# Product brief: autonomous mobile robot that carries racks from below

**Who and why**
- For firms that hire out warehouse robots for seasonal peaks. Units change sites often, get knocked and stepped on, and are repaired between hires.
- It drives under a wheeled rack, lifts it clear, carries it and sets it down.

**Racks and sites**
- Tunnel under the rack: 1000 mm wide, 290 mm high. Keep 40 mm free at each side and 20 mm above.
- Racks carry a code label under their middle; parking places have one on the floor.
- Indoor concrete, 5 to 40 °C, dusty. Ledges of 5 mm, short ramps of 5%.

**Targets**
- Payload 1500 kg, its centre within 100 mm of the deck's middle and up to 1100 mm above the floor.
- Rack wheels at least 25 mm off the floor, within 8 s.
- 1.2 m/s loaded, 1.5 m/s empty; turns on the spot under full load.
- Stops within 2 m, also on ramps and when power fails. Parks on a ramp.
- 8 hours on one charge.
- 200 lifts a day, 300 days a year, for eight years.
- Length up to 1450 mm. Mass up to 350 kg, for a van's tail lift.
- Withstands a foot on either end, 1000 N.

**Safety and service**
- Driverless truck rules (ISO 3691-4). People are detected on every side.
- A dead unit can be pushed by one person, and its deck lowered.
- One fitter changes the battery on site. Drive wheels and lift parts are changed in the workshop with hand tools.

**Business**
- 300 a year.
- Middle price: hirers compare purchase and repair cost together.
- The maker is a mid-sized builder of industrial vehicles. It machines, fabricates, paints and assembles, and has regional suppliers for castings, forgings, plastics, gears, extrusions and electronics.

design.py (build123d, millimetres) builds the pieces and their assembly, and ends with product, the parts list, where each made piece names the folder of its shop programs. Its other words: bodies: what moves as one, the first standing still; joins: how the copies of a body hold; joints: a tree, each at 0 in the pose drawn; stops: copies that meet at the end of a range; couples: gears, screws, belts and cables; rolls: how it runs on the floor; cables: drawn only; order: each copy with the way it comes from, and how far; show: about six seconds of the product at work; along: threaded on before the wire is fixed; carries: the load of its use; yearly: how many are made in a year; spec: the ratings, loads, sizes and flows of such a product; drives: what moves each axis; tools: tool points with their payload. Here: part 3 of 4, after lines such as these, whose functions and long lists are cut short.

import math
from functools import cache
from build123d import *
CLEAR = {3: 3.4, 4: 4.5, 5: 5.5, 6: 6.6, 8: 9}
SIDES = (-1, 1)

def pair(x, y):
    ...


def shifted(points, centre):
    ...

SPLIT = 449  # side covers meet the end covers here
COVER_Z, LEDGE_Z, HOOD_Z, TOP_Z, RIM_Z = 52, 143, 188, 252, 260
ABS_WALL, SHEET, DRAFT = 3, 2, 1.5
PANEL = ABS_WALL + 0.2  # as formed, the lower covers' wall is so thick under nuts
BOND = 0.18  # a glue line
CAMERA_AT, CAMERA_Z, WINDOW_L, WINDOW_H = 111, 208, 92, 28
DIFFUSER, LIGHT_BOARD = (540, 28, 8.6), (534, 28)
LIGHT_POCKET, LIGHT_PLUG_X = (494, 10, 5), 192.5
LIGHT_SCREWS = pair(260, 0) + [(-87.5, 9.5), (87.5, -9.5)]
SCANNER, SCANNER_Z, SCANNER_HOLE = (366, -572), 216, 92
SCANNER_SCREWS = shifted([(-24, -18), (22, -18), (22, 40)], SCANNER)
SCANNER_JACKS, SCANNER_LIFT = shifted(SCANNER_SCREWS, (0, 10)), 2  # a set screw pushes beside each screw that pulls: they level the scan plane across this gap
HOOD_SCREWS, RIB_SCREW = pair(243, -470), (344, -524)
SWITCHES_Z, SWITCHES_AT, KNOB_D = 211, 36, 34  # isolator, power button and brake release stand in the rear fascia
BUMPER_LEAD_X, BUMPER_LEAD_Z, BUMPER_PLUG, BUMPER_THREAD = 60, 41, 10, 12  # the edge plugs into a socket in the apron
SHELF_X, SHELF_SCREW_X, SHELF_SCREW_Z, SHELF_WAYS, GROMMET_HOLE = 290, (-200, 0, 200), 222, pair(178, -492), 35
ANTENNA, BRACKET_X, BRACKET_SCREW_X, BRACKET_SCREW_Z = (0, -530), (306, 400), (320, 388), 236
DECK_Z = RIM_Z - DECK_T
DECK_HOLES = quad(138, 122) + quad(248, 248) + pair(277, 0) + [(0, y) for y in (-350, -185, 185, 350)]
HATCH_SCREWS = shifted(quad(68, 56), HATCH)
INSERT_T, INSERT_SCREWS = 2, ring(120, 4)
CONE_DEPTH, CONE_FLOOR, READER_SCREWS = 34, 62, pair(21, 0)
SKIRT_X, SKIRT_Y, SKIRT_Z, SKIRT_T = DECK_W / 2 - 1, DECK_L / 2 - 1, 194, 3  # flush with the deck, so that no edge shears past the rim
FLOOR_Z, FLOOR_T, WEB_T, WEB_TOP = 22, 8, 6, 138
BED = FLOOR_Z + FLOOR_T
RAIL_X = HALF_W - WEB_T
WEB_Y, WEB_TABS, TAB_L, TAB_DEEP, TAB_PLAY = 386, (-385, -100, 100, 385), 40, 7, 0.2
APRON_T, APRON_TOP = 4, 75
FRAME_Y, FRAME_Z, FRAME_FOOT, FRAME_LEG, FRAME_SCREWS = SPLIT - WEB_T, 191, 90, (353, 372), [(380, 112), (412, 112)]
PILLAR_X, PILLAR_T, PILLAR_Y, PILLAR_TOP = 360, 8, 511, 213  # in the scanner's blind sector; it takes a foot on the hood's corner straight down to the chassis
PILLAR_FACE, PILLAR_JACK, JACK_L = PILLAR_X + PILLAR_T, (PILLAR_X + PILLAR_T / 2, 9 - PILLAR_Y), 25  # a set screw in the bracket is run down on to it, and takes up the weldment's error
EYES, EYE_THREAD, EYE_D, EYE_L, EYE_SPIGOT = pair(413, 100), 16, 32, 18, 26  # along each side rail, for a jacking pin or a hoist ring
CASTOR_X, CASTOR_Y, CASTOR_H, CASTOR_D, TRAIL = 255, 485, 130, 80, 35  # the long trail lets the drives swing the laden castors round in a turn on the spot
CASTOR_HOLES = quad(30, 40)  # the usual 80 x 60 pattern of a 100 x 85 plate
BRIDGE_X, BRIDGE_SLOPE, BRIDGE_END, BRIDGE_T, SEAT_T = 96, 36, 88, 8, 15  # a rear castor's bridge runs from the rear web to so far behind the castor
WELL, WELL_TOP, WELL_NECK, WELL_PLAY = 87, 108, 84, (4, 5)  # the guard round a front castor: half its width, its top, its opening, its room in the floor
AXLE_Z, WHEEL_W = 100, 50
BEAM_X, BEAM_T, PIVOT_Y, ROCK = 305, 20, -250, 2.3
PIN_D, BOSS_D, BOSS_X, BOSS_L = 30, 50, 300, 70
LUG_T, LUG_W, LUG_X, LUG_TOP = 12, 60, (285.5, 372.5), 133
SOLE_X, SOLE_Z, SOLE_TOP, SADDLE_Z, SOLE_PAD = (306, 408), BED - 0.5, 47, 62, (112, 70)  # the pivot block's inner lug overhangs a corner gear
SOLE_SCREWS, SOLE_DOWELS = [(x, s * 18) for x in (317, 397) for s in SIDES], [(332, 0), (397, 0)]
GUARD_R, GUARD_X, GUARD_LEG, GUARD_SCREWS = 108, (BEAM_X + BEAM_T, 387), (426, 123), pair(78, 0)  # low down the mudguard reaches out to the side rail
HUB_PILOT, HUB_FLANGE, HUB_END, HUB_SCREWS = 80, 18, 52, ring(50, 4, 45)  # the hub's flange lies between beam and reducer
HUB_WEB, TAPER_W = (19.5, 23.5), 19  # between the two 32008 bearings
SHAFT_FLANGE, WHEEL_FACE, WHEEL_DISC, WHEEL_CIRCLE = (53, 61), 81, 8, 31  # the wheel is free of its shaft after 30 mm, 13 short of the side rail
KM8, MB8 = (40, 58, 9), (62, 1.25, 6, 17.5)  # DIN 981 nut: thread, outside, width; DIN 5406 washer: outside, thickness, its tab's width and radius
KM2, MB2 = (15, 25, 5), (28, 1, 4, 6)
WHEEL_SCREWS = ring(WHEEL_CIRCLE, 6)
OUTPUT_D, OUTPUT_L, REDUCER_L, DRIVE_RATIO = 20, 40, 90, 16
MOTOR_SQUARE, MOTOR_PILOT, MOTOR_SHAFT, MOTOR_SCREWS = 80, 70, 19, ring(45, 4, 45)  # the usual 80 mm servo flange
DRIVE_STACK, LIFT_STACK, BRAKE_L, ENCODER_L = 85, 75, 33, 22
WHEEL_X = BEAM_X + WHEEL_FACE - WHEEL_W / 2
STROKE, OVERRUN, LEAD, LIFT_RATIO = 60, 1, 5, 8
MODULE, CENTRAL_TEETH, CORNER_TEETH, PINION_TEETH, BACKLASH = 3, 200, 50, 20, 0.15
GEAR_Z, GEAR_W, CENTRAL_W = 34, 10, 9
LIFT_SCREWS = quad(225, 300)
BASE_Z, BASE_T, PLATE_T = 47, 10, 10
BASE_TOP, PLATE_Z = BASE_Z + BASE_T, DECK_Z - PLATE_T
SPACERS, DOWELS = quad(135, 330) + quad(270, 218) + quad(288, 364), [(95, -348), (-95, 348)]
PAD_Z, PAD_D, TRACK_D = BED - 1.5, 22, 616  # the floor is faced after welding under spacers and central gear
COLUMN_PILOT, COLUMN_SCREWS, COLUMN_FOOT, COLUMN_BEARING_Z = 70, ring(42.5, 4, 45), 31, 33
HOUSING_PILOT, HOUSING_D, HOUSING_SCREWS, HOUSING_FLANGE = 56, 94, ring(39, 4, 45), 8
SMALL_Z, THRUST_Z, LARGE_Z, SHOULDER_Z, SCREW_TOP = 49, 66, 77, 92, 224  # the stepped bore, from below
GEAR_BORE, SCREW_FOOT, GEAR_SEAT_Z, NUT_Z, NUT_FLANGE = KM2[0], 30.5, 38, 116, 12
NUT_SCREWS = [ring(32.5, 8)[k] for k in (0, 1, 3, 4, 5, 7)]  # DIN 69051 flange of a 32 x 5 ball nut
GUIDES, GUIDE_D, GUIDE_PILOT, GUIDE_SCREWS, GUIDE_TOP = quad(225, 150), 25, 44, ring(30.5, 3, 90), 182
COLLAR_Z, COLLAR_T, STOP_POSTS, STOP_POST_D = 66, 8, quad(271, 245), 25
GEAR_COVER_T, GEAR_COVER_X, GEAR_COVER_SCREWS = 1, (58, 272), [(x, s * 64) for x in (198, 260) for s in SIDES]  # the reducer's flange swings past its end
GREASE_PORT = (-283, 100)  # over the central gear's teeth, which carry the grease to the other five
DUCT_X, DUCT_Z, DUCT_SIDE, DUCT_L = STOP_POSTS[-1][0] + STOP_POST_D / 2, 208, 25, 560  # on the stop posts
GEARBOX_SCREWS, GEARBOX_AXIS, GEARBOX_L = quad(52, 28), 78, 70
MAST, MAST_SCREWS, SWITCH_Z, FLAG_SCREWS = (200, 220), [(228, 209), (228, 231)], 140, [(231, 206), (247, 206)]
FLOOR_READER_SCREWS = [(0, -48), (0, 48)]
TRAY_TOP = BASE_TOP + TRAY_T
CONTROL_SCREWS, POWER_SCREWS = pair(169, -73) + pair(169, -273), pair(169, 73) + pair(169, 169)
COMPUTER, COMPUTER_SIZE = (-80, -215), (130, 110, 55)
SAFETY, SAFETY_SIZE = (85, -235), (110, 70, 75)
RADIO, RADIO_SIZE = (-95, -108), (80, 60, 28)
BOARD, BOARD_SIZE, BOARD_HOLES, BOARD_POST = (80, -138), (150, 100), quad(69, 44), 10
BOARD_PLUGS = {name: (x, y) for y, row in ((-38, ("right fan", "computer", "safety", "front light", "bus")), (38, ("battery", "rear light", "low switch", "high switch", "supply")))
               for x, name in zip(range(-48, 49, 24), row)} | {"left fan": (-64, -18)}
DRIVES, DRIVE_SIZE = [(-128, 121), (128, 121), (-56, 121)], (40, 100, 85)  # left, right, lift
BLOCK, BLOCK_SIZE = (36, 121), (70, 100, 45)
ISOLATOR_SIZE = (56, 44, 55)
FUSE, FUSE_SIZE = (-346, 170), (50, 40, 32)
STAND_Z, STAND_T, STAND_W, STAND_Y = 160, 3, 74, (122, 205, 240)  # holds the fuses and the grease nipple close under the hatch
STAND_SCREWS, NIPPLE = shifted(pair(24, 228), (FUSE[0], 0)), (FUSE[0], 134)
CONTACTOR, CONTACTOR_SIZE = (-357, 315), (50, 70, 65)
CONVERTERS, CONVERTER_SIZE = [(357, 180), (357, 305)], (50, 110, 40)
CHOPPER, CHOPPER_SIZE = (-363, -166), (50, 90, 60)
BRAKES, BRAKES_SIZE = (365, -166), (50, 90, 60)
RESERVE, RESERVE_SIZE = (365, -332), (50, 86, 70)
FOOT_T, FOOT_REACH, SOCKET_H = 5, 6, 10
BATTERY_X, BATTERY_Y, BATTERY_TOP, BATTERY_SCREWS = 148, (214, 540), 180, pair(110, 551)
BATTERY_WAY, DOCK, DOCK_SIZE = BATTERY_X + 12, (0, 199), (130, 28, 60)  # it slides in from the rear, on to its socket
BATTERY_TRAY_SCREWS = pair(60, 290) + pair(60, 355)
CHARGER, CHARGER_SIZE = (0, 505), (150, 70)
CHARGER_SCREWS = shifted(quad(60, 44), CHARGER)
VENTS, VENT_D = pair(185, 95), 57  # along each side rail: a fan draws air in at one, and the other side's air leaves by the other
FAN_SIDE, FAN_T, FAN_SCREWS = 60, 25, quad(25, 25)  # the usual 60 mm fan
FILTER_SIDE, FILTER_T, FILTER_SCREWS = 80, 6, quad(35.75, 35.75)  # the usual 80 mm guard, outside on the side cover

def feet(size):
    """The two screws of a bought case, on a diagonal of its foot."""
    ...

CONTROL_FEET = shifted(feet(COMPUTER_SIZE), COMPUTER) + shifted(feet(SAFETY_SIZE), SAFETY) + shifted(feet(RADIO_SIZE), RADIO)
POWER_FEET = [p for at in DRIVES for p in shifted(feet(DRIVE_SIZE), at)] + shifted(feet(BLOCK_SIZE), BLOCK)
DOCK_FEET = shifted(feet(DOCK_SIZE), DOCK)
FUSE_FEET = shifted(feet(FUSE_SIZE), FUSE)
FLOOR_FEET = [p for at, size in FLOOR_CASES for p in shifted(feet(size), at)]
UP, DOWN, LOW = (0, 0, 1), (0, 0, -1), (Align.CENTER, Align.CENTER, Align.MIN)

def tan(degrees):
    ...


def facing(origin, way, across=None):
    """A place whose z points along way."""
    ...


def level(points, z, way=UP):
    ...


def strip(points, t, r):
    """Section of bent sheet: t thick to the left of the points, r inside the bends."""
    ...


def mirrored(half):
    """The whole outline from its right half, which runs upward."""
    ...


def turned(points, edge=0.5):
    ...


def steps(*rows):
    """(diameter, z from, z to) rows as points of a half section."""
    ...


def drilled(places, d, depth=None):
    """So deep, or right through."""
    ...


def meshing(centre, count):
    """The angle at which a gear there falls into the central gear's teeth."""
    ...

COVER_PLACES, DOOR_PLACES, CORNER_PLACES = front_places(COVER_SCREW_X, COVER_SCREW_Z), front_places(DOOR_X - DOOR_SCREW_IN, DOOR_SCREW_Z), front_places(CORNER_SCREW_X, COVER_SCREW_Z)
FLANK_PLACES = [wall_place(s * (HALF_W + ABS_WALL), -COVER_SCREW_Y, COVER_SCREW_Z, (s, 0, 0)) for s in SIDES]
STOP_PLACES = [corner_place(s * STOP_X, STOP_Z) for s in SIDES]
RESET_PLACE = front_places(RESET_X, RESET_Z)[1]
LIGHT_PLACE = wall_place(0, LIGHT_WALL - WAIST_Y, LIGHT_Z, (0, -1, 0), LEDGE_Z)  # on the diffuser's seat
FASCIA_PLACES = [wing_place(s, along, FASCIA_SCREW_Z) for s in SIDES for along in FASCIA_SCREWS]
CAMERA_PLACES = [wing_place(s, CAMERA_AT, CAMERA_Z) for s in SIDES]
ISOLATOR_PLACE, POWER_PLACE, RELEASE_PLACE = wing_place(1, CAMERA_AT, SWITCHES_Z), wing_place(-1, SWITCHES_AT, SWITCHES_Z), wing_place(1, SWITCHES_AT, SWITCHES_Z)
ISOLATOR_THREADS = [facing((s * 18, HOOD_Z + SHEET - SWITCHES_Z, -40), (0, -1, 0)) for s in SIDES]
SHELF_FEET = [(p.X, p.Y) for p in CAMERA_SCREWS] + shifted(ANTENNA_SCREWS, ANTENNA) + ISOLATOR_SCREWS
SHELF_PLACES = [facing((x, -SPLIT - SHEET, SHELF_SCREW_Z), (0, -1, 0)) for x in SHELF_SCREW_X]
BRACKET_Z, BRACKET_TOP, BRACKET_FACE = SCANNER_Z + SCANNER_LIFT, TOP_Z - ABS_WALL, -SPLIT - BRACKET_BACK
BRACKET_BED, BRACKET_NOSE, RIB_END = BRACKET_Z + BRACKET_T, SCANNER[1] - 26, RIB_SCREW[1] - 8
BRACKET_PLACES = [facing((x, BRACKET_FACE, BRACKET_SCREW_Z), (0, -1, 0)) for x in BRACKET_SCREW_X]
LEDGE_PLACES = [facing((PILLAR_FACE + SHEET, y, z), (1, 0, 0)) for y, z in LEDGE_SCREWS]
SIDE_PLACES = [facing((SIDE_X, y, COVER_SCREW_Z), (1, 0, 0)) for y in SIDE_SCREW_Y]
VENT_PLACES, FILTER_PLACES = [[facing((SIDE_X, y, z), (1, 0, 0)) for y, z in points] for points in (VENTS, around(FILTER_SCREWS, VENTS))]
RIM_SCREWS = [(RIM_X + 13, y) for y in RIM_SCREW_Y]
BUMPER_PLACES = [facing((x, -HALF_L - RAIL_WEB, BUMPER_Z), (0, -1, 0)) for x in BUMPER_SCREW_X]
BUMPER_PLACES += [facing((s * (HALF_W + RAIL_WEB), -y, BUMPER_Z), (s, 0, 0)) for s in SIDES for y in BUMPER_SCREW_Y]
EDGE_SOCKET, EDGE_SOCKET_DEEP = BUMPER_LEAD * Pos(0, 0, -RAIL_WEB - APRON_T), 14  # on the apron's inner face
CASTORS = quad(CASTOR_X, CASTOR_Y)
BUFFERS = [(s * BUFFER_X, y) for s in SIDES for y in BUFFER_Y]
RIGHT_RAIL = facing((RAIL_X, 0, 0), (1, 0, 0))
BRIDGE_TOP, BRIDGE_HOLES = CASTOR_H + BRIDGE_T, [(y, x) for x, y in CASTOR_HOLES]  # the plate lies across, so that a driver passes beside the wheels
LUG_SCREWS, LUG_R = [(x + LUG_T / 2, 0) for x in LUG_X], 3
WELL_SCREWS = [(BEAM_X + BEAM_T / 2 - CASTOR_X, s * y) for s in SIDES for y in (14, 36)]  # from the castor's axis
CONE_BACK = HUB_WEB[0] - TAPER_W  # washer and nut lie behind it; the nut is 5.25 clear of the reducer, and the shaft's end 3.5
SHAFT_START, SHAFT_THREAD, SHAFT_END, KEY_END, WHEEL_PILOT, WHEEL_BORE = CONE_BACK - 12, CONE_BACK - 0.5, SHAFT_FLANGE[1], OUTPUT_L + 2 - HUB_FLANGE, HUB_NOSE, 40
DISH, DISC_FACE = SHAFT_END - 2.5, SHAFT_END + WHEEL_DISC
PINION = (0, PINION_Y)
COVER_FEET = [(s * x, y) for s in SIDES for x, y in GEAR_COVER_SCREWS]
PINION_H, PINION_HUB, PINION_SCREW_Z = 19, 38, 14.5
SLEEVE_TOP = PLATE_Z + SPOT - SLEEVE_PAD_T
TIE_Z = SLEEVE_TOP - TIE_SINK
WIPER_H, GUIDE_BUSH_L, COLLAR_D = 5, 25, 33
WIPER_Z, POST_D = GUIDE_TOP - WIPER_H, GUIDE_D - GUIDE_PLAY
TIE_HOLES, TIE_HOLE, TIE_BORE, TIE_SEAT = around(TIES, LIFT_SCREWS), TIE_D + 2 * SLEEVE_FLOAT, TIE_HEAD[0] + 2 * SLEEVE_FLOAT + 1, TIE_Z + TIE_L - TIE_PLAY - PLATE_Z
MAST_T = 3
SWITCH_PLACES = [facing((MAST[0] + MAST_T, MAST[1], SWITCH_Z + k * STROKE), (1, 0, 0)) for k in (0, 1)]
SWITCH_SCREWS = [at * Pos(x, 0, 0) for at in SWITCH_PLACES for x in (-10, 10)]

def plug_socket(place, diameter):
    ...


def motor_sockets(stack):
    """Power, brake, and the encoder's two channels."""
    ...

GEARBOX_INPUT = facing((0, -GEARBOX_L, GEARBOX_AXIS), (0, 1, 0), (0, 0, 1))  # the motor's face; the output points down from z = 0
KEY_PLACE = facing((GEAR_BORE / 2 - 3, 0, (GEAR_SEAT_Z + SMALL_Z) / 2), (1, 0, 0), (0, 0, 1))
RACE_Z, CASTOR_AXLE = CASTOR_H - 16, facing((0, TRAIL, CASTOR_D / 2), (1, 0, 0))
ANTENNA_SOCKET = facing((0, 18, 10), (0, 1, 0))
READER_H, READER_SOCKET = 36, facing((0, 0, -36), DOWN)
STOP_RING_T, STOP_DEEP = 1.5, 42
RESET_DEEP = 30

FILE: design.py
@cache
def make_reset_body():
    with BuildPart() as body:
        revolve(turned([(0, -RESET_DEEP), (16, -RESET_DEEP), (16, -16), (19, -16), (19, 0), (23, 0), (21, 2), (14.2, 2), (14.2, -2), (16, -2), (16, -4), (0, -4)], 0), Axis.Z)
        with Locations((0, 0, -4)):
            Cylinder(3, 6.2, align=LOW)
    return body.part


@cache
def make_reset_lens():
    with BuildPart() as lens:
        revolve(turned(steps((16, -4, -2), (14.2, -2, 2.2), (6, 2.2, -4)), 0), Axis.Z)
    return lens.part


@cache
def make_reset_nut():
    with BuildPart() as nut:
        with BuildSketch():
            RegularPolygon(11, 6, major_radius=False)
            Circle(9.5, mode=Mode.SUBTRACT)
        extrude(amount=3)
    return nut.part


@cache
def make_edge_socket():
    with BuildPart() as body:
        revolve(turned([*steps((BUMPER_THREAD, -EDGE_SOCKET_DEEP, APRON_T), (BUMPER_PLUG, APRON_T, -7)), (0, -7), (0, -EDGE_SOCKET_DEEP)], 0.3), Axis.Z)
        with BuildSketch():
            RegularPolygon(7.5, 6, major_radius=False)
            Circle(BUMPER_THREAD / 2, mode=Mode.SUBTRACT)
        extrude(amount=-4)
    return body.part


FITTING_H, NIPPLE_TAIL = 16, 14


@cache
def make_grease_nipple():
    """DIN 71412 head, with a push-in tail for the line."""
    with BuildPart() as nipple:
        with BuildSketch():
            RegularPolygon(5.5, 6, major_radius=False)
        extrude(amount=4)
        revolve(turned([(0, -NIPPLE_TAIL), (6.5, -NIPPLE_TAIL), (6.5, -6), (8, -6), (8, 4), (4.5, 6), (4.5, 8), (6.5, 9.5), (6.5, 10.5), (3.5, 13), (0, 13)], 0), Axis.Z)
    return nipple.part


@cache
def make_grease_fitting():
    with BuildPart() as fitting:
        with BuildSketch():
            RegularPolygon(5, 6, major_radius=False)
        extrude(amount=6)
        revolve(turned(steps((6, -8, 0), (9, 0, FITTING_H), (2.5, FITTING_H, -8)), 0.3), Axis.Z)
    return fitting.part


# Sockets on top of each case: name, then x, y and diameter
SOCKETS = {
    "Computer": {n: (x, y, 11) for n, (x, y) in zip(("left camera", "right camera", "speaker", "radio", "safety", "up", "down", "spare", "bus", "supply"), [(x, y) for y in (-42, 42) for x in range(-48, 49, 24)])},
    "Safety controller": {n: (x, y, 11) for n, (x, y) in zip(("stop in", "computer", "front bumper", "front reset", "stop out", "front scanner",
                                                              "left speed", "spare", "lift height", "right speed", "release key", "brakes",
                                                              "rear reset", "rear bumper", "rear scanner", "contactor", "supply", "drives"), [(x, y) for y in (-22, 0, 22) for x in range(-45, 46, 18)])},
    "Radio": {"front": (-26, -16, 7), "rear": (-26, 16, 7), "computer": (22, -14, 11)},
    **dict.fromkeys(("Servo drive", "Lift servo drive"), {"motor": (0, -36, 20), "encoder": (0, -12, 12), "bus in": (-10, 10, 11), "bus out": (10, 10, 11), "supply": (0, 35, 20)}),
    "Distribution block": {"plus": (-20, 36, 14), "minus": (20, 36, 14), "left": (-22, 8, 14), "lift": (-22, -20, 14), "right": (22, 8, 14), "always": (0, -8, 9), "converters": (22, -26, 11), "chopper": (0, -36, 14)},
    "Battery socket": {"plus": (-50, 0, 18), "minus": (0, 0, 18), "on": (28, 0, 11), "bus": (50, 0, 11)},
    "Braking chopper": {"supply": (8, 28, 20)},
    "Brake module": {"left": (-12, 34, 11), "right": (6, 34, 11), "safety": (-12, 0, 11), "release": (6, 0, 11), "lift": (-12, -34, 11), "supply": (6, -34, 11)},
    "Reserve battery": {"in": (-12, 0, 11), "out": (6, 28, 11)},
    "Contactor": {"in": (-12, -20, 14), "out": (12, -20, 14), "coil": (12, 22, 9), "always": (-12, 22, 9)},
    "Converter": {"in": (-12, -42, 11), "on": (12, -42, 11), "out": (-12, 42, 11), "second": (8, 42, 11)}}


@cache
def make_case(name, size, fins=0):
    """A bought electrical unit on its foot, with its sockets."""
    length, width, height = size
    with BuildPart() as case:
        with BuildSketch():
            RectangleRounded(length + 4 * FOOT_REACH, width, 3)
        extrude(amount=FOOT_T)
        with BuildSketch():
            RectangleRounded(length, width, 3)
        extrude(amount=height)
        if fins:
            with Locations(*[(s * length / 2, 0, 14 + k * (height - 22) / (fins - 1)) for s in SIDES for k in range(fins)]):
                Box(8, width, 4, mode=Mode.SUBTRACT)
        drilled(feet(size), CLEAR[4])
        for x, y, d in SOCKETS.get(name, {}).values():
            plug_socket(Pos(x, y, height), d)
    return case.part


FUSE_SOCKETS = {name: (facing((x, FUSE_SIZE[1] / 2, z), (0, 1, 0)), d) for name, x, z, d in (("in", 13, 10, 14), ("out", -13, 10, 14), ("control in", -13, 25, 9), ("control out", 13, 25, 9))}


@cache
def make_fuse_holder():
    """Its leads leave at the back, and leave its lid free."""
    with BuildPart() as holder:
        add(make_case("Fuse holder", FUSE_SIZE))
        for at, d in FUSE_SOCKETS.values():
            plug_socket(at, d)
    return holder.part


ISOLATOR_FACE = -SHEET - 0.5
SPINDLE = Pos(0, 0, ISOLATOR_FACE) * turned(steps((18, -14, -8), (10, -8, 0), (0, 0, -14)), 0)  # the knob's, with its switching cam
ISOLATOR_SOCKETS = [facing((s * 13, 0, -ISOLATOR_SIZE[2]), DOWN) for s in SIDES]


@cache
def make_isolator():
    """Stands on the rear shelf, with its knob through the fascia."""
    width, height, deep = ISOLATOR_SIZE
    with BuildPart() as isolator:
        with BuildSketch(Plane.XY.offset(ISOLATOR_FACE)):
            with Locations((0, HOOD_Z + SHEET - SWITCHES_Z + height / 2)):
                RectangleRounded(width, height, 3)
        extrude(amount=-deep - ISOLATOR_FACE)
        revolve(SPINDLE, Axis.Z, mode=Mode.SUBTRACT)
        drilled(ISOLATOR_THREADS, 3, 8)
        for at in ISOLATOR_SOCKETS:
            plug_socket(at, 14)
    return isolator.part


@cache
def make_isolator_knob():
    with BuildPart() as knob:
        revolve(SPINDLE, Axis.Z)
        with Locations((0, 0, ISOLATOR_FACE)):
            Cylinder(KNOB_D / 2, 6, align=LOW)
        with BuildSketch():
            SlotOverall(KNOB_D - 1, 10, rotation=90)
        extrude(amount=22)
    return knob.part


BATTERY_Z = BASE_TOP + SHEET
PLUG, PLUG_Z = (100, 16, 24), 30  # the battery's, on its front
HANDLE, HANDLE_Z, GRIP = (150, 42, 12), 129, (120, 100, 42)  # a bow at the rear to draw it out by, and a sunk bar on top to carry it
CHARGE_SOCKETS = [facing((x, BATTERY_Y[1], 110), (0, 1, 0)) for x in (-40, 40)]


@cache
def make_battery():
    middle = sum(BATTERY_Y) / 2
    with BuildPart() as battery:
        with BuildSketch(Plane.XY.offset(BATTERY_Z)):
            with Locations((0, middle)):
                RectangleRounded(2 * BATTERY_X, BATTERY_Y[1] - BATTERY_Y[0], 6)
        extrude(amount=BATTERY_TOP - BATTERY_Z)
        chamfer(battery.edges().group_by(Axis.Z)[-1], 3)
        with Locations((0, middle, BATTERY_Z)):  # it slides on two runners
            Box(2 * BATTERY_X - 120, 2 * middle, 4, align=LOW, mode=Mode.SUBTRACT)
        with Locations(*[(x, y - 6, BATTERY_Z) for x, y in BATTERY_SCREWS]):
            Box(30, 30, FOOT_T, align=LOW)
        drilled(BATTERY_SCREWS, CLEAR[5])
        with Locations((0, BATTERY_Y[0], BATTERY_Z + PLUG_Z)):
            Box(*PLUG, align=(Align.CENTER, Align.MAX, Align.CENTER))
        for at in CHARGE_SOCKETS:
            plug_socket(at, 14)
        width, reach, bar = HANDLE
        with BuildSketch(Plane.XY.offset(HANDLE_Z)):
            add(strip(mirrored([(width / 2, BATTERY_Y[1]), (width / 2, BATTERY_Y[1] + reach)]), bar, 8))
        extrude(amount=bar / 2, both=True)
        with BuildSketch(Plane.XY.offset(BATTERY_TOP)):
            with Locations((0, middle)):
                RectangleRounded(*GRIP[:2], 10)
        extrude(amount=-GRIP[2], mode=Mode.SUBTRACT)
        with Locations(facing((0, middle, BATTERY_TOP - 8), (1, 0, 0))):
            Cylinder(7, GRIP[0])
    return battery.part


@cache
def make_battery_socket():
    with BuildPart() as dock:
        add(make_case("Battery socket", DOCK_SIZE))
        with Locations((0, BATTERY_Y[0] - DOCK[1], PLUG_Z)):
            Box(*PLUG, align=(Align.CENTER, Align.MAX, Align.CENTER), mode=Mode.SUBTRACT)
    return dock.part


CONTACTS, CONTACT_SIZE, CHARGER_T = pair(40, 0), (56, 56, 4), 14
CHARGER_SOCKETS = [facing((x, CHARGER_SIZE[1] / 2, BED + 9), (0, 1, 0)) for x, _ in CONTACTS]


@cache
def make_charge_plate():
    with BuildPart() as plate:
        with BuildSketch(Plane.XY.offset(FLOOR_Z)):
            RectangleRounded(*CHARGER_SIZE, 5)
        extrude(amount=FLOOR_T + CHARGER_T + 2)
        with BuildSketch(Plane.XY.offset(BED)):
            with Locations(*pair(60, 0)):
                RectangleRounded(16, 104, 4)
        extrude(amount=FOOT_T)
        with Locations(*level(CONTACTS, FLOOR_Z)):
            Box(*CONTACT_SIZE, align=LOW, mode=Mode.SUBTRACT)
        drilled(shifted(CHARGER_SCREWS, (-CHARGER[0], -CHARGER[1])), CLEAR[4])
        for at in CHARGER_SOCKETS:
            plug_socket(at, 12)
    return plate.part


@cache
def make_charge_contact():
    with BuildPart() as contact:
        Box(*CONTACT_SIZE, align=LOW)
    return contact.part


@cache
def make_fan():
    with BuildPart() as fan:
        with BuildSketch():
            RectangleRounded(FAN_SIDE, FAN_SIDE, 4)
            Circle(VENT_D / 2, mode=Mode.SUBTRACT)
        extrude(amount=FAN_T)
        Cylinder(14, 22, align=LOW)
        with Locations((0, 0, 12)):
            with PolarLocations(21, 7):
                Box(17, 2, 17, rotation=(40, 0, 0))
        drilled(FAN_SCREWS, 4.3)
    return fan.part


@cache
def make_fan_guard():
    """A grille with a filter mat behind it, which is changed from outside."""
    with BuildPart() as guard:
        with BuildSketch():
            RectangleRounded(FILTER_SIDE, FILTER_SIDE, 4)
        extrude(amount=FILTER_T)
        with BuildSketch(Plane.XY.offset(FILTER_T)):
            for radius in (35, 28, 21, 14):
                Circle(radius)
                Circle(radius - 5, mode=Mode.SUBTRACT)
            with PolarLocations(0, 2, angular_range=180):
                Rectangle(FILTER_SIDE, 3, mode=Mode.SUBTRACT)
        extrude(amount=-FILTER_T, mode=Mode.SUBTRACT)
        drilled(FILTER_SCREWS, CLEAR[4])
    return guard.part

DUCT_SCREWS = pair(STOP_POSTS[-1][1], 0)


@cache
def make_duct():
    """Its fingers turn in at their tips, and keep the cables in."""
    with BuildPart() as duct:
        Box(DUCT_L, DUCT_SIDE, DUCT_SIDE, align=LOW)
        with Locations((0, 0, 2)):
            Box(DUCT_L, DUCT_SIDE - 3, DUCT_SIDE - 3.5, align=LOW, mode=Mode.SUBTRACT)
            Box(DUCT_L, 12, DUCT_SIDE, align=LOW, mode=Mode.SUBTRACT)
        with Locations((0, 0, 8)):
            with GridLocations(40, 0, DUCT_L // 40 - 1, 1):
                Box(8, DUCT_SIDE, DUCT_SIDE, align=LOW, mode=Mode.SUBTRACT)
        drilled(DUCT_SCREWS, CLEAR[5])
    return duct.part


# ---------------------------------------------------------------- where the copies stand, and the order in which they get there

PLACES, SCREWS = {}, {}
HERE, TURN, FLIP = Location(), Rot(0, 0, 180), Rot(180, 0, 0)
ENDS, FRONT, BACK = (HERE, TURN), (0, -1, 0), (0, 1, 0)
CAP, FLAT, BUTTON, GRUB = ("Cap screw", "ISO4762"), ("Countersunk screw", "ISO10642"), ("Button screw", "ISO7380"), ("Set screw", "ISO4026")


def place(piece, *places):
    """Adds copies of a piece, and gives their names."""
    all_places = PLACES.setdefault(piece, [])
    all_places += places
    return [f"{piece}-{k + 1}" for k in range(len(all_places) - len(places), len(all_places))]


def put(names, way=UP, travel=300):
    return [{"put": names, "from": [round(c, 5) for c in Vector(way).normalized()], "travel": travel}]


def along_axes(names, travel):
    """Each copy comes in along its own z."""
    ways = {}
    for name in names:
        piece, _, number = name.rpartition("-")
        ways.setdefault(tuple(round(c, 5) for c in Plane(PLACES[piece][int(number) - 1]).z_dir), []).append(name)
    return [step for way, some in ways.items() for step in put(some, way, travel)]


def screwed(kind, m, length, places, travel=None):
    """Those that go into metal are set with medium thread-locking compound."""
    name = f"{kind[0]} M{m}x{length}"
    SCREWS[name] = (kind[1], m, length)
    return along_axes(place(name, *places), travel or length + 2)


def group(name, steps, way=UP, travel=300):
    """Built on the bench, then put in as one."""
    return [{"group": name, "steps": steps}, *put(["@" + name], way, travel)]


def within(steps):
    return [name for step in steps for name in (within(step["steps"]) if "group" in step else step["put"]) if name[0] != "@"]


def moved(at, places):
    return [at * p for p in places]


def across(x, y, z=0):
    return facing((x, y, z), (1, 0, 0))


BODIES, JOINS, JOINTS, COUPLES, STOPS = {"chassis": []}, [], [], [], []


def joint(name, on, at, axis, copies, kind="hinge", **more):
    BODIES[name] = copies
    JOINTS.append({"name": name, "type": kind, "on": on, "moves": name, "at": list(at), "axis": list(axis), **more})


def join(how, first, second):
    JOINS.extend([a, b, how] for a in first for b in second)


def clinched(sheet, m, places):
    nuts = place(f"Clinch nut M{m}", *places)
    join("press", nuts, sheet)
    return along_axes(nuts, 4)


def bearing(name, at):
    return place(name + " inner", at), place(name + " outer", at)


def castor(name, on, x, y, turn=0):
    at = Pos(x, y, 0)
    plate, fork, wheels = place("Castor plate", at * Rot(0, 0, turn)), place("Castor fork", at), place("Castor wheel", at * CASTOR_AXLE, at * CASTOR_AXLE * FLIP)
    joint(name + " swivel", on, (x, y, RACE_Z), UP, fork)
    joint(name + " castor", name + " swivel", (x, y + TRAIL, CASTOR_D / 2), (1, 0, 0), wheels)
    return plate + fork + wheels


def castor_bolts(x, y):
    holes = shifted(CASTOR_HOLES, (x, y))
    nuts = place("Nut M8", *level(holes, CASTOR_H - 8, DOWN))  # a spanner holds them under the plate
    steps = [{"put": some, "path": [[0, s * 35, 0], [0, 0, 80]]} for s, some in zip(SIDES, (nuts[:2], nuts[2:]))]
    return steps + screwed(CAP, 8, 35, level(holes, CASTOR_H + SEAT_T))


def motor(name, at):
    """Stator, brake and encoder, then the rotor."""
    return [copy for part in ("stator", "brake", "encoder") for copy in place(f"{name} {part}", at)], place(f"{name} rotor", at)


def motor_screws(at):
    return screwed(CAP, 6, 20, moved(at, level(MOTOR_SCREWS, -8, DOWN)))


FANS = [end * facing((RAIL_X, *VENTS[1]), (-1, 0, 0)) for end in ENDS]  # right, left


def chassis_steps():
    floor = place("Floor", Pos(0, 0, FLOOR_Z))
    webs = [place(name, facing((0, s * WEB_Y + WEB_T / 2, 0), FRONT)) for s, name in zip(SIDES, ("Front web", "Rear web"))]
    rails = place("Side rail", TURN * RIGHT_RAIL, RIGHT_RAIL)
    posts = place("Frame post", *[end * at for end in ENDS for at in (facing((0, WEB_T - FRAME_Y, 0), FRONT), facing((0, -FRAME_Y, 0), BACK))])
    bridges = place("Castor bridge", *level(CASTORS[2:], 0))
    walls = place("Bridge wall", facing((-CASTOR_X, CASTOR_Y + BRIDGE_END, 0), BACK), facing((CASTOR_X, CASTOR_Y + BRIDGE_END + APRON_T, 0), FRONT))
    pillars, aprons = place("Scanner pillar", *[end * across(PILLAR_X, 0) for end in ENDS]), place("Apron", *ENDS)
    # MIG fillets of 4 mm, laid from inside. The bridges' legs have 5 mm on both sides, the inner ones laid through the castor's hole, and their ends are welded all round.
    join("weld", floor, webs[0] + webs[1] + rails + posts + bridges + walls + pillars + aprons)
    join("weld", rails, webs[0] + webs[1] + aprons)  # the aprons' butt seams are welded through, and dressed flush outside
    join("weld", rails[:1], posts[1:3])
    join("weld", rails[1:], posts[::3])
    join("weld", webs[1], bridges)
    for k in (0, 1):
        join("weld", [walls[k]], [bridges[k], aprons[1]])
        join("weld", [pillars[k]], webs[k] + [posts[2 * k]])
    steps = put(floor) + put(webs[0] + webs[1]) + put(bridges) + put(walls) + put(pillars) + put(posts)
    for s, rail, side in zip(SIDES, rails, ("left", "right")):
        bosses = place("Lifting boss", *[facing((s * RAIL_X, y, z), (s, 0, 0)) for y, z in EYES])
        join("weld", [rail], bosses)
        steps += group(side + " rail", put([rail]) + put(bosses, (-s, 0, 0), 10))
    steps += put(aprons)
    steps += [step for end in ENDS for step in put(place("Edge socket", end * EDGE_SOCKET), Plane(end).y_dir, 8)]
    steps += put(place("Rubber stop", *level(BUFFERS, BED)))
    steps += put(place("Charge plate", Pos(*CHARGER, 0)) + place("Charge contact", *level(shifted(CONTACTS, CHARGER), FLOOR_Z)))
    steps += screwed(CAP, 4, 12, level(CHARGER_SCREWS, BED + FOOT_T))
    for side, (x, y) in zip(("rear left", "rear right"), CASTORS[2:]):
        steps += put(castor(side, "chassis", x, y, 90), DOWN, 140)
        bolts = within(screwed(BUTTON, 8, 16, level(shifted(BRIDGE_HOLES, (x, y)), CASTOR_H - 8, DOWN)))  # up through the floor, beside the wheels
        steps += [{"put": some, "path": [[0, 0, -17], [s * 14, 0, 0], [0, 0, -110]]} for s, some in zip(SIDES, (bolts[:2], bolts[2:]))]
    for fan in FANS:
        steps += along_axes(place("Fan", fan), 30) + screwed(BUTTON, 4, 30, moved(fan, level(FAN_SCREWS, FAN_T)))
    return steps


CARRIAGE = []  # all that rises with the deck
GEARBOX = Pos(*PINION, BASE_TOP)
LIFT_MOTOR = GEARBOX * GEARBOX_INPUT


def screw_steps(k, centre):
    """A ball screw with its nut and sleeve in its bearing housing; then its gear from below.

    A fixture holds the four sleeves level and square while each gear is meshed at the nearest tooth; one tooth is 0.1 of height."""
    at = Pos(*centre, 0)
    turn = at * Rot(0, 0, meshing(centre, CORNER_TEETH))
    housing, screw, nut = place("Screw housing", at), place("Ball screw", turn), place("Ball nut", at)
    small = bearing("Bearing 6004", at * Pos(0, 0, SMALL_Z))
    join("press", small[1], housing)
    large = bearing("Bearing 6205", at * Pos(0, 0, LARGE_Z))
    thrust = place("Thrust bearing shaft washer", at * Pos(0, 0, LARGE_Z - 3.2)), place("Thrust bearing cage", at * Pos(0, 0, THRUST_Z))
    body, pad = place("Nut sleeve", at), place("Sleeve pad", at * Pos(0, 0, SLEEVE_TOP))
    join("glue", pad, body)
    sleeve = group(f"sleeve {k}", put(body) + put(pad, UP, 20)) + screwed(CAP, 8, 25, moved(at, level(NUT_SCREWS, NUT_Z - NUT_FLANGE, DOWN)))
    unit = put(housing) + put(small[0] + small[1], DOWN, 20) + put(thrust[0] + thrust[1], UP, 30) + put(large[0] + large[1], UP, 20)
    steps = group(f"screw bearings {k}", unit, UP, 40) + screwed(CAP, 6, 16, moved(at, level(HOUSING_SCREWS, BASE_TOP + HOUSING_FLANGE)))
    key = place("Gear key", turn * KEY_PLACE)
    steps += group(f"ball screw {k}", put(screw + nut) + sleeve + put(key, Plane(turn).x_dir, 4), UP, 70)
    gear = put(place("Corner gear", turn * Pos(0, 0, GEAR_Z)), DOWN, 30)
    seat = turn * Pos(0, 0, GEAR_SEAT_Z) * FLIP
    gear += put(place("Lock washer MB2", seat), DOWN, 10) + put(place("Lock nut KM2", seat * Pos(0, 0, MB2[1])), DOWN, 10)
    joint(f"screw {k}", "chassis", (*centre, GEAR_Z), UP, screw + small[0] + large[0] + thrust[0] + key + within(gear))
    CARRIAGE.extend(nut + within(sleeve))
    return steps, gear


def guide_steps(k, centre):
    at = Pos(*centre, 0)
    housing, bush, wiper = place("Guide housing", at), place("Guide bush", at * Pos(0, 0, WIPER_Z - GUIDE_BUSH_L)), place("Wiper", at * Pos(0, 0, WIPER_Z))
    join("press", housing, bush + wiper)
    rod, flange = place("Guide post", at), place("Post socket", at)
    join("press", rod, flange)
    post = group(f"post {k}", put(rod) + put(flange, UP, 30), UP, 120) + put(place("Stop collar", at), DOWN, 30) + screwed(FLAT, 8, 20, moved(at, level([(0, 0)], COLLAR_Z, DOWN)))
    CARRIAGE.extend(within(post))
    return group(f"guide {k}", put(housing) + put(bush, UP, 35) + put(wiper, UP, 10), UP, 20) + screwed(CAP, 6, 20, moved(at, level(GUIDE_SCREWS, BASE_TOP + 10))) + post


def lift_steps():
    steps = put(place("Lift base", Pos(0, 0, BASE_Z)))
    steps += put(place("Stop post", *[Pos(x, y) * ENDS[x < 0] for x, y in STOP_POSTS])) + screwed(FLAT, 8, 25, level(STOP_POSTS, BASE_Z, DOWN))
    for k, centre in enumerate(GUIDES, 1):
        steps += guide_steps(k, centre)
    units = [screw_steps(k, centre) for k, centre in enumerate(LIFT_SCREWS, 1)]
    column, gear = place("Column", HERE), place("Central gear", Pos(0, 0, GEAR_Z))
    inner, outer = bearing("Column bearing", Pos(0, 0, COLUMN_BEARING_Z))
    join("press", outer, gear)
    joint("central gear", "chassis", (0, 0, GEAR_Z), UP, gear + outer)
    steps += [step for unit, _ in units for step in unit]
    steps += group("central gear", put(gear) + put(inner + outer, DOWN, 20) + put(column, DOWN, 30) + put(place("Column ring", HERE), UP, 20), DOWN, 40)
    steps += screwed(FLAT, 5, 20, level(COLUMN_SCREWS, BASE_TOP)) + [step for _, gears in units for step in gears]

    turn = Pos(*PINION, 0) * Rot(0, 0, meshing(PINION, PINION_TEETH))
    gearbox = place("Gearbox housing", GEARBOX), place("Gearbox output", turn * Pos(0, 0, BASE_TOP)), place("Gearbox input", LIFT_MOTOR)
    pinion = put(place("Pinion", turn * Pos(0, 0, GEAR_Z)), DOWN, 30)
    pinion += screwed(GRUB, 5, 8, [turn * facing((-OUTPUT_D / 2 - 8, 0, GEAR_Z + PINION_SCREW_Z), (-1, 0, 0))])
    case, rotor = motor("Lift motor", LIFT_MOTOR)
    joint("pinion", "chassis", (*PINION, GEAR_Z), UP, gearbox[1] + within(pinion))
    joint("lift rotor", "chassis", LIFT_MOTOR.position, BACK, rotor + gearbox[2])
    steps += group("lift drive", put(gearbox[0] + gearbox[1] + gearbox[2]) + pinion + put(case + rotor, FRONT, 45) + motor_screws(LIFT_MOTOR), UP, 40)
    steps += screwed(CAP, 6, 20, level(shifted(GEARBOX_SCREWS, PINION), BASE_TOP + 10))

    switches = put(place("Switch mast", HERE)) + put(place("Limit switch", *SWITCH_PLACES), (1, 0, 0), 10) + screwed(CAP, 3, 6, [at * Pos(0, 0, 3) for at in SWITCH_SCREWS])
    steps += group("switches", switches, UP, 20) + screwed(CAP, 5, 12, level(MAST_SCREWS, BASE_TOP + MAST_T))
    steps += put(place("Code reader", FLOOR_READER)) + screwed(CAP, 4, 12, level(FLOOR_READER_SCREWS, BASE_TOP + FOOT_T))
    steps += put(place("Gear cover", *ENDS), UP, 15) + screwed(BUTTON, 4, 8, level(COVER_FEET, BASE_TOP + GEAR_COVER_T)) + put(place("Grease fitting", Pos(*GREASE_PORT, BASE_TOP)), UP, 10)
    dowels, caps = place("Dowel", *level(DOWELS, FLOOR_Z)), place("Floor cap", *level(LIFT_SCREWS, FLOOR_Z))
    join("press", dowels + caps, ["Floor-1"])
    return put(dowels, UP, 20) + put(place("Base spacer", *level(SPACERS, PAD_Z))) + group("lift", steps) + screwed(FLAT, 6, 35, level(SPACERS, BASE_TOP)) + put(caps, DOWN, 10)


FLOOR_READER, DECK_READER = facing((0, 0, BASE_TOP), DOWN), Pos(0, 0, DECK_Z - CONE_DEPTH)
HUBS = {side: facing((s * BEAM_X, 0, AXLE_Z), (s, 0, 0)) for s, side in zip(SIDES, ("left", "right"))}
DRIVE_MOTORS = {side: hub * Pos(0, 0, -HUB_FLANGE - REDUCER_L) for side, hub in HUBS.items()}


def rocker_steps(s, side):
    hub, out, inward = HUBS[side], (s, 0, 0), (-s, 0, 0)
    on_hub = lambda a: hub * Pos(0, 0, a)
    pivot = lambda x, way=out: facing((s * x, PIVOT_Y, AXLE_Z), way)
    beam, boss = place("Rocker beam", across(s * (BEAM_X + BEAM_T / 2) - BEAM_T / 2, 0, AXLE_Z)), place("Pivot boss", pivot(BOSS_X))
    seat = place("Castor seat", Pos(s * CASTOR_X, -CASTOR_Y, CASTOR_H) * ENDS[s < 0])
    bushes = place("Pivot bush", pivot(BOSS_X, inward), pivot(BOSS_X + BOSS_L))
    join("weld", beam, boss + seat)
    join("press", boss, bushes)
    steps = put(beam) + put(boss, out, 40) + put(seat, inward, 20) + along_axes(bushes, 30)

    housing, shaft = place("Hub housing", hub), place("Wheel shaft", hub)
    inner, outer = bearing("Taper bearing", on_hub(HUB_WEB[0]) * FLIP), bearing("Taper bearing", on_hub(HUB_WEB[1]))
    seal, cap = place("Oil seal", on_hub(HUB_END - 8)), place("Shaft cap", on_hub(SHAFT_END - 5))
    washer, nut = place("Lock washer MB8", on_hub(CONE_BACK) * FLIP), place("Lock nut KM8", on_hub(CONE_BACK - MB8[1]) * FLIP)
    join("press", seal, housing)
    join("press", cap + inner[0] + outer[0], shaft)
    unit = put(housing) + put(outer[0] + outer[1], out, 35) + put(seal, out, 12) + put(shaft, out, 70) + put(inner[0] + inner[1], inward, 45)
    unit += put(washer, inward, 22) + put(nut, inward, 20) + put(cap, out, 8)
    reducer = [place("Reducer " + part, on_hub(-HUB_FLANGE)) for part in ("housing", "output", "input")]
    case, rotor = motor("Drive motor", DRIVE_MOTORS[side])
    steps += group(side + " hub", unit, inward, 70)
    steps += group(side + " gear motor", put(reducer[0] + reducer[1] + reducer[2]) + put(case + rotor, inward, 45) + motor_screws(DRIVE_MOTORS[side]), inward, 50)
    steps += screwed(CAP, 8, 50, moved(hub, level(HUB_SCREWS, BEAM_T)))

    wall, arch = place("Mudguard wall", on_hub(BEAM_T)), place("Mudguard arch", on_hub(BEAM_T))
    join("weld", wall, arch)
    steps += group(side + " mudguard", put(wall) + put(arch, out, 10), out, 60) + screwed(BUTTON, 5, 12, moved(hub, level(GUARD_SCREWS, BEAM_T + SHEET)))

    rim, band, tyre = place("Wheel hub", hub), place("Tyre band", on_hub(WHEEL_FACE - WHEEL_W)), place("Tyre", hub)
    join("press", band, rim)
    wheel = group(side + " wheel", put(rim) + put(band + tyre, out, 60), out, 100) + screwed(FLAT, 8, 16, moved(hub, level(WHEEL_SCREWS, DISC_FACE)))
    turning, spinning = shaft + inner[0] + outer[0] + washer + nut + cap + reducer[1] + within(wheel), rotor + reducer[2]
    # the floor moves the rocker and holds it, through its wheel and its castor
    joint(side + " rocker", "chassis", pivot(BOSS_X + BOSS_L / 2).position, (1, 0, 0), [], range=[-ROCK, ROCK], holds_by="load")
    joint(side + " wheel", side + " rocker", (s * WHEEL_X, 0, AXLE_Z), (1, 0, 0), turning)
    joint(side + " rotor", side + " rocker", DRIVE_MOTORS[side].position, (1, 0, 0), spinning)
    COUPLES.append({"follows": side + " rotor", "drive": side + " wheel", "ratio": DRIVE_RATIO, "between": reducer[2] + reducer[1], "unit": True})
    front = castor("front " + side, side + " rocker", s * CASTOR_X, -CASTOR_Y)
    well = Pos(s * CASTOR_X, -CASTOR_Y)
    guard = lambda end, way, holes: put(place("Castor guard", well * end), way, 100) + screwed(BUTTON, 5, 10, moved(well, level([(s * x, y) for x, y in holes], WELL_TOP - SHEET, DOWN)))
    steps += wheel + guard(TURN, DOWN, WELL_SCREWS[2:]) + put(front, FRONT, 140) + castor_bolts(s * CASTOR_X, -CASTOR_Y) + guard(HERE, FRONT, WELL_SCREWS[:2])
    BODIES[side + " rocker"] += [name for name in within(steps) if name not in turning + spinning + front[1:]]
    STOPS.extend({"joint": side + " rocker", "at": angle, "between": [*beam, f"Rubber stop-{s + 2 + k}"]} for k, angle in enumerate((ROCK, -ROCK)))
    foot = Pos(0, PIVOT_Y) * ENDS[s < 0]
    dowels = place("Dowel", *moved(foot, level(SOLE_DOWELS, FLOOR_Z)))
    join("press", dowels, ["Floor-1"])
    block = put(dowels, UP, 20) + put(place("Pivot block", foot)) + screwed(CAP, 8, 25, moved(foot, level(SOLE_SCREWS, SOLE_TOP)))
    return block + group(side + " drive", steps) + put(place("Pivot pin", pivot(LUG_X[0])), out, 160) + screwed(GRUB, 6, 20, moved(foot, level(LUG_SCREWS, LUG_TOP)))


CASES = {"Computer": ([COMPUTER], COMPUTER_SIZE, TRAY_TOP), "Safety controller": ([SAFETY], SAFETY_SIZE, TRAY_TOP), "Radio": ([RADIO], RADIO_SIZE, TRAY_TOP),
         "Servo drive": (DRIVES[:2], DRIVE_SIZE, TRAY_TOP), "Lift servo drive": (DRIVES[2:], DRIVE_SIZE, TRAY_TOP),
         "Distribution block": ([BLOCK], BLOCK_SIZE, TRAY_TOP), "Fuse holder": ([FUSE], FUSE_SIZE, STAND_Z),
         "Contactor": ([CONTACTOR], CONTACTOR_SIZE, BED), "Converter": (CONVERTERS, CONVERTER_SIZE, BED), "Braking chopper": ([CHOPPER], CHOPPER_SIZE, BED),
         "Brake module": ([BRAKES], BRAKES_SIZE, BED), "Reserve battery": ([RESERVE], RESERVE_SIZE, BED), "Battery socket": ([DOCK], DOCK_SIZE, BATTERY_Z)}
BOARD_Z = TRAY_TOP + BOARD_POST


def electric_steps():
    cases = lambda *names: [copy for name in names for copy in place(name, *level(CASES[name][0], CASES[name][2]))]
    holes = shifted(BOARD_HOLES, BOARD)
    control = put(place("Control tray", Pos(0, 0, BASE_TOP))) + put(cases("Computer", "Safety controller", "Radio")) + screwed(CAP, 4, 10, level(CONTROL_FEET, TRAY_TOP + FOOT_T))
    control += put(place("Board post", *level(holes, TRAY_TOP))) + put(place("Interface board", Pos(*BOARD, BOARD_Z))) + screwed(BUTTON, 3, 6, level(holes, BOARD_Z + 1.6))
    power = put(place("Power tray", Pos(0, 0, BASE_TOP))) + put(cases("Servo drive", "Lift servo drive", "Distribution block")) + screwed(CAP, 4, 10, level(POWER_FEET, TRAY_TOP + FOOT_T))
    steps = group("control tray", control) + group("power tray", power) + screwed(CAP, 5, 16, level(CONTROL_SCREWS + POWER_SCREWS, TRAY_TOP))
    steps += put(cases("Contactor", "Converter", "Braking chopper", "Brake module", "Reserve battery")) + screwed(CAP, 4, 12, level(FLOOR_FEET, BED + FOOT_T))
    fuses = put(place("Fuse stand", HERE)) + put(place("Grease nipple", Pos(*NIPPLE, STAND_Z)), UP, 20) + put(cases("Fuse holder"), UP, 20) + screwed(CAP, 4, 10, level(FUSE_FEET, STAND_Z + FOOT_T))
    steps += group("fuse stand", fuses) + screwed(CAP, 5, 10, level(STAND_SCREWS, BED + STAND_T))
    channel = place("Battery tray", HERE)
    bay = put(channel) + clinched(channel, 5, level(BATTERY_SCREWS, BASE_TOP, DOWN)) + clinched(channel, 4, level(DOCK_FEET, BASE_TOP, DOWN))
    bay += put(cases("Battery socket"), UP, 20) + screwed(CAP, 4, 10, level(DOCK_FEET, BATTERY_Z + FOOT_T))
    steps += group("battery tray", bay) + screwed(BUTTON, 5, 10, level(BATTERY_TRAY_SCREWS, BATTERY_Z))
    ducts = [end * across(DUCT_X, 0, DUCT_Z) for end in ENDS]
    return steps + put(place("Cable duct", *ducts)) + screwed(BUTTON, 5, 12, [p for at in ducts for p in moved(at, level(DUCT_SCREWS, 2))])


def battery_steps():
    return put(place("Battery", HERE), BACK, 450) + screwed(CAP, 5, 10, level(BATTERY_SCREWS, BATTERY_Z + FOOT_T))


def frame_steps():
    frames, rims = place("End frame", *[end * facing((0, -FRAME_Y, 0), FRONT) for end in ENDS]), place("Rim strip", *[end * Pos(0, 0, TOP_Z) for end in ENDS])
    join("weld", frames, rims)
    steps = group("top frame", put(frames) + put(rims))
    steps += screwed(CAP, 6, 12, [end * facing((s * x, -SPLIT, z), FRONT) for end in ENDS for s in SIDES for x, z in FRAME_SCREWS])
    for end, side in zip(ENDS, ("right", "left")):
        out, upper = Plane(end).x_dir, place("Upper side cover", end)
        steps += group(side + " side cover", put(upper) + clinched(upper, 4, moved(end, level(RIM_SCREWS, TOP_Z - SHEET, DOWN))), out, 80)
        steps += screwed(FLAT, 4, 12, moved(end, level(RIM_SCREWS, RIM_Z)))
        steps += put(place("Lower side cover", end), out, 80) + screwed(BUTTON, 5, 8, moved(end, SIDE_PLACES))
        steps += put(place("Fan guard", *moved(end, VENT_PLACES)), out, 10) + screwed(BUTTON, 4, 12, [end * at * Pos(0, 0, FILTER_T) for at in FILTER_PLACES])
        steps += put(place("Ledge plate", end), out, 80) + screwed(BUTTON, 4, 8, moved(end, LEDGE_PLACES))
    return steps


def push_button(name, at, panel):
    way = Plane(at).z_dir
    return put(place(name, at) + place(name + " lens", at), way, 35) + put(place(name + " nut", at * Pos(0, 0, -panel - 3)), -way, 30)


def stop_button(at):
    way = Plane(at).z_dir
    return put(place("Stop button", at) + place("Stop button head", at) + place("Stop button ring", at), way, 20) + put(place("Stop contacts", at), -way, 15)


def light_bar(end, cover):
    light = end * LIGHT_PLACE
    diffuser, board, inward = place("Diffuser", light), light * Pos(0, 0, -DIFFUSER[2] - 1.6), -Plane(light).z_dir
    join("glue", diffuser, cover)
    return put(diffuser, inward, 10) + put(place("Light board", board), inward, 10) + screwed(BUTTON, 3, 8, moved(board, level(LIGHT_SCREWS, 0, DOWN)))


def front_cover_steps():
    cover = place("Lower cover", HERE)
    steps = put(cover) + stop_button(STOP_PLACES[0]) + stop_button(STOP_PLACES[1]) + push_button("Reset button", RESET_PLACE, PANEL) + light_bar(HERE, cover)
    return group("front cover", steps, FRONT, 220) + screwed(BUTTON, 4, 8, COVER_PLACES + FLANK_PLACES)


def rear_cover_steps():
    steps = []
    for k, side in ((1, "left"), (0, "right")):
        cover, tab = place(f"Rear {side} cover", TURN), place("Door tab", TURN * DOOR_PLACES[k] * Pos(0, 0, -ABS_WALL - BOND) * ENDS[1 - k])
        join("glue", tab, cover)
        unit = put(cover) + put(tab, FRONT, 8) + stop_button(TURN * STOP_PLACES[k]) + (push_button("Reset button", TURN * RESET_PLACE, PANEL) if k else [])
        steps += group(f"rear {side} cover", unit, BACK, 220) + screwed(BUTTON, 4, 8, moved(TURN, [CORNER_PLACES[k], FLANK_PLACES[k]]))
    return steps


def door_steps():
    door = place("Battery door", TURN)
    return group("battery door", put(door) + light_bar(TURN, door), BACK, 120) + screwed(BUTTON, 4, 8, moved(TURN, COVER_PLACES + DOOR_PLACES))


def end_steps(end, name):
    """Shelf, sensors, hood and bumper of one end."""
    out, shelf, units = -Plane(end).y_dir, place("Shelf", end), moved(end, CAMERA_PLACES)
    grommets = place("Grommet", *moved(end, level(SHELF_WAYS, HOOD_Z + SHEET)))
    join("snap", grommets, shelf)
    upper = put(shelf) + put(grommets, UP, 10) + clinched(shelf, 4, moved(end, [at * Pos(0, 0, -2 * SHEET) * FLIP for at in FASCIA_PLACES] + level(HOOD_SCREWS, TOP_Z - ABS_WALL - SHEET, DOWN)))
    fascia = place(name.capitalize() + " fascia", end)
    if name == "front":
        cameras, windows = place("Depth camera", *units), place("Camera window", *[at * Pos(0, 0, -2.5) for at in units])
        for camera, window in zip(cameras, windows):
            join("glue", [camera], [window])
        upper += put(cameras, UP, 20) + along_axes(windows, 8)
        panel = put(fascia, out, 20)
    else:
        isolator, release = end * ISOLATOR_PLACE, end * RELEASE_PLACE
        upper += put(place("Speaker", units[0]), UP, 20) + put(place("Isolator", isolator) + place("Isolator knob", isolator), UP, 20)
        way = Plane(release).z_dir
        switches = push_button("Power button", end * POWER_PLACE, SHEET) + put(place("Release switch", release), way, 20) + put(place("Release contacts", release), -way, 15)
        panel = group("switch panel", put(fascia) + switches, way, 60)
    feet_at = SHELF_FEET[:6] if name == "front" else SHELF_FEET[:2] + SHELF_FEET[4:]
    upper += put(place("Antenna", end * Pos(*ANTENNA, HOOD_Z + SHEET)), UP, 20) + screwed(FLAT, 3, 8, moved(end, level(feet_at, HOOD_Z, DOWN)))
    steps = group(name + " shelf", upper, UP, 80) + screwed(CAP, 5, 8, moved(end, SHELF_PLACES)) + panel + screwed(BUTTON, 4, 6, moved(end, FASCIA_PLACES))

    scanner = put(place("Scanner bracket", end)) + screwed(GRUB, 5, 8, moved(end, level(SCANNER_JACKS, BRACKET_BED)))
    scanner += put(place("Scanner", end * Pos(*SCANNER, SCANNER_Z)), DOWN, 20) + screwed(CAP, 5, 16, moved(end, level(SCANNER_SCREWS, BRACKET_BED)))
    steps += group(name + " scanner", scanner, UP, 130) + screwed(FLAT, 6, 16, moved(end, BRACKET_PLACES))
    steps += screwed(GRUB, 8, JACK_L, moved(end, level([PILLAR_JACK], PILLAR_TOP + JACK_L)), BRACKET_TOP - PILLAR_TOP + 2)
    steps += put(place("Hood", end), UP, 80) + screwed(BUTTON, 4, 8, moved(end, level(HOOD_SCREWS, TOP_Z))) + screwed(BUTTON, 5, 10, moved(end, level([RIB_SCREW], TOP_Z)))
    rail, edge = place("Bumper rail", end), place("Bumper edge", end)
    join("snap", edge, rail)
    return steps + put(rail, out, 660) + screwed(BUTTON, 4, 6, moved(end, BUMPER_PLACES)) + put(edge, out, 660)


def deck_steps():
    carrier = place("Lift plate", Pos(0, 0, PLATE_Z))
    join("rests", carrier, [name for name in CARRIAGE if name.startswith("Sleeve pad")])
    plate = put(carrier) + put(place("Switch flag", HERE), DOWN, 20) + screwed(CAP, 4, 10, level(FLAG_SCREWS, PLATE_Z - SHEET, DOWN))
    steps = group("lift plate", plate, UP, 130) + screwed(FLAT, 8, 30, level(GUIDES, DECK_Z))
    steps += put(place("Shoulder screw", *level(TIE_HOLES, TIE_Z)), UP, 30)  # 3 N m, with thread-locking compound
    insert = put(place("Centre insert", Pos(0, 0, DECK_Z))) + put(place("Code reader", DECK_READER), DOWN, 20) + screwed(DARK, 3, 8, moved(DECK_READER, level(READER_SCREWS, INSERT_T)))
    steps += group("centre insert", insert, UP, 100) + screwed(DARK, 4, 8, level(INSERT_SCREWS, DECK_Z + INSERT_T))
    deck, skirts, mat = place("Deck", Pos(0, 0, DECK_Z)), place("Skirt", *[end * Pos(0, 0, SKIRT_Z) for end in ENDS]), place("Deck mat", Pos(0, 0, RIM_Z))
    join("weld", deck, skirts)  # stitched from inside
    join("weld", skirts[:1], skirts[1:])
    join("glue", deck, mat)
    steps += group("deck", put(deck) + put(skirts[:1], DOWN, 70) + put(skirts[1:], DOWN, 70) + put(mat, UP, 20), UP, 80) + screwed(FLAT, 8, 16, level(DECK_HOLES, RIM_Z))
    steps += put(place("Hatch", Pos(0, 0, DECK_Z)), UP, 20) + screwed(DARK, 4, 8, level(HATCH_SCREWS, DECK_Z + SHEET))
    joint("lift", "chassis", (0, 0, PLATE_Z), UP, CARRIAGE + within(steps), "slide", range=[0, STROKE + OVERRUN])
    return steps


# Service: the battery slides out through its door, once the door's light bar and the two charging leads are unplugged. Each lower cover slides off
# with scanner, hood and bumper in place. The filter mats are changed from outside; fuses and grease nipple lie under the hatch. A bumper edge unplugs
# as it is pulled out of its rail. With the side covers off, jacking pins or hoist rings go into the four lifting bosses; then a drive wheel is drawn
# 30 mm off its shaft and drops out below, and the rear castors unscrew from below. Trays and motors lie open under the deck and its plate. A ball screw
# is drawn upward out of its gear, and its housing with the bearings after it, once its lock nut is off through the floor. The gears run in grease
# for the robot's life, and come out only with the whole lift.
DARK = ("Black button screw", "ISO7380")
ORDER = chassis_steps() + lift_steps() + rocker_steps(-1, "left") + rocker_steps(1, "right") + electric_steps() + frame_steps()

ORDER += deck_steps() + battery_steps() + end_steps(HERE, "front") + end_steps(TURN, "rear") + front_cover_steps() + rear_cover_steps() + door_steps()

COUPLES += [{"follows": "screw 1", "drive": "lift", "ratio": -360 / LEAD, "between": ["Ball screw-1", "Ball nut-1"], "unit": True},
            {"follows": "central gear", "drive": "screw 1", "ratio": -CORNER_TEETH / CENTRAL_TEETH, "between": ["Central gear-1", "Corner gear-1"]},
            *[{"follows": f"screw {k}", "drive": "central gear", "ratio": -CENTRAL_TEETH / CORNER_TEETH, "between": [f"Corner gear-{k}", "Central gear-1"]} for k in (2, 3, 4)],
            {"follows": "pinion", "drive": "central gear", "ratio": -CENTRAL_TEETH / PINION_TEETH, "between": ["Pinion-1", "Central gear-1"]},
            {"follows": "lift rotor", "drive": "pinion", "ratio": LIFT_RATIO, "between": ["Gearbox input-1", "Gearbox output-1"], "unit": True}]
STOPS += [{"joint": "lift", "at": 0, "between": ["Lift plate-1", "Stop post-1"]}, {"joint": "lift", "at": STROKE + OVERRUN, "between": ["Stop collar-1", "Guide housing-1"]}]


# ---------------------------------------------------------------- harness

POWER, PLUS, MOTOR, SIGNAL, SAFE, DATA, COAX = (9, "black"), (8, "red"), (9, "orange"), (5, "grey"), (4.5, "yellow"), (5, "green"), (3, "black")  # diameter and colour
MINUS, GREASE, BEND = (8, "black"), (4, "white"), 3.6  # a bend's radius, in diameters


def tip(socket, body="chassis"):
    return body, socket * Pos(0, 0, SOCKET_H)


def on(case, socket, copy=0):
    centres, size, z = CASES[case]
    x, y, _ = SOCKETS[case][socket]
    return tip(Pos(centres[copy][0] + x, centres[copy][1] + y, z + size[2]))


def on_drive(socket, k):
    """Left, right or lift."""
    return on("Servo drive", socket, k) if k < 2 else on("Lift servo drive", socket)


def on_fuses(socket):
    return tip(Pos(*FUSE, STAND_Z) * FUSE_SOCKETS[socket][0])


def on_board(plug):
    return "chassis", Pos(*BOARD, BOARD_Z + 1.6) * Pos(*BOARD_PLUGS[plug], 7)


def behind(at, depth, x=0):
    return "chassis", at * Pos(x, 0, -depth) * FLIP


def cable(kind, start, end, lane, *via):
    """From socket to socket round the corners of a path. It leaves an upright socket up to the lane's height, where corners without a z lie too."""
    (d, colour), (first, a), (last, b) = kind, start, end
    lead_out = lambda at: Vector(at.position.X, at.position.Y, lane) if Plane(at).z_dir.Z > 0.99 else (at * Pos(0, 0, BEND * d + 1)).position
    path = [a.position, lead_out(a), *[Vector(*p, lane) if len(p) == 2 else Vector(p) for p in via], lead_out(b), b.position]
    points = [(path[0], path[1] - path[0])]
    for k in range(1, len(path) - 1):
        into, out = path[k] - path[k - 1], path[k + 1] - path[k]
        cut = BEND * d * tan(into.get_angle(out) / 2)
        points += [(path[k] - into.normalized() * cut, into), (path[k] + out.normalized() * cut, out)]
    points.append((path[-1], path[-1] - path[-2]))
    body = lambda k: first if k < 2 else last if k > len(points) - 3 else "chassis"
    return {"d": d, "finish": colour + " rubber", "through": [[body(k), [round(c, 1) for c in p], [round(c, 3) for c in way.normalized()]] for k, (p, way) in enumerate(points)]}


def rear(*points):
    return [(-p[0], -p[1], *p[2:]) for p in points]


WAY_X, WAY_Y = SHELF_WAYS[1]
LIGHT_PLUG = LIGHT_PLACE * Pos(LIGHT_PLUG_X, 0, -DIFFUSER[2] - 1.6)
STOP_LEADS = [[behind(end * at, STOP_DEEP, x) for x in (-5, 5)] for end in ENDS for at in STOP_PLACES]  # front left, front right, rear right, rear left
ANTENNA_LEAD = Pos(*ANTENNA, HOOD_Z + SHEET) * ANTENNA_SOCKET
SWITCH_LEADS = [("chassis", at * facing((0, -12, 4), (0, -1, 0))) for at in SWITCH_PLACES]
FAN_LEADS = [("chassis", fan * facing((FAN_SIDE / 2, 15, FAN_T / 2), (1, 0, 0))) for fan in FANS]
UP_LEAD = tip(DECK_READER * READER_SOCKET, "lift")
ISOLATOR_LEADS = [tip(TURN * ISOLATOR_PLACE * at) for at in ISOLATOR_SOCKETS]
EDGE_LEADS = [behind(end * EDGE_SOCKET, EDGE_SOCKET_DEEP) for end in ENDS]


def motor_lead(at, stack, k, body="chassis"):
    return tip(at * motor_sockets(stack)[k], body)


def wheel_lead(side, k):
    return motor_lead(DRIVE_MOTORS[side], DRIVE_STACK, k, side + " rocker")


def down_shelf(x, y, z):
    """Corners that lead from a shelf through its grommet and under the deck's skirt."""
    return [(x, y, CAMERA_Z), (x, y, z), (x, -WEB_Y + 6, z)]
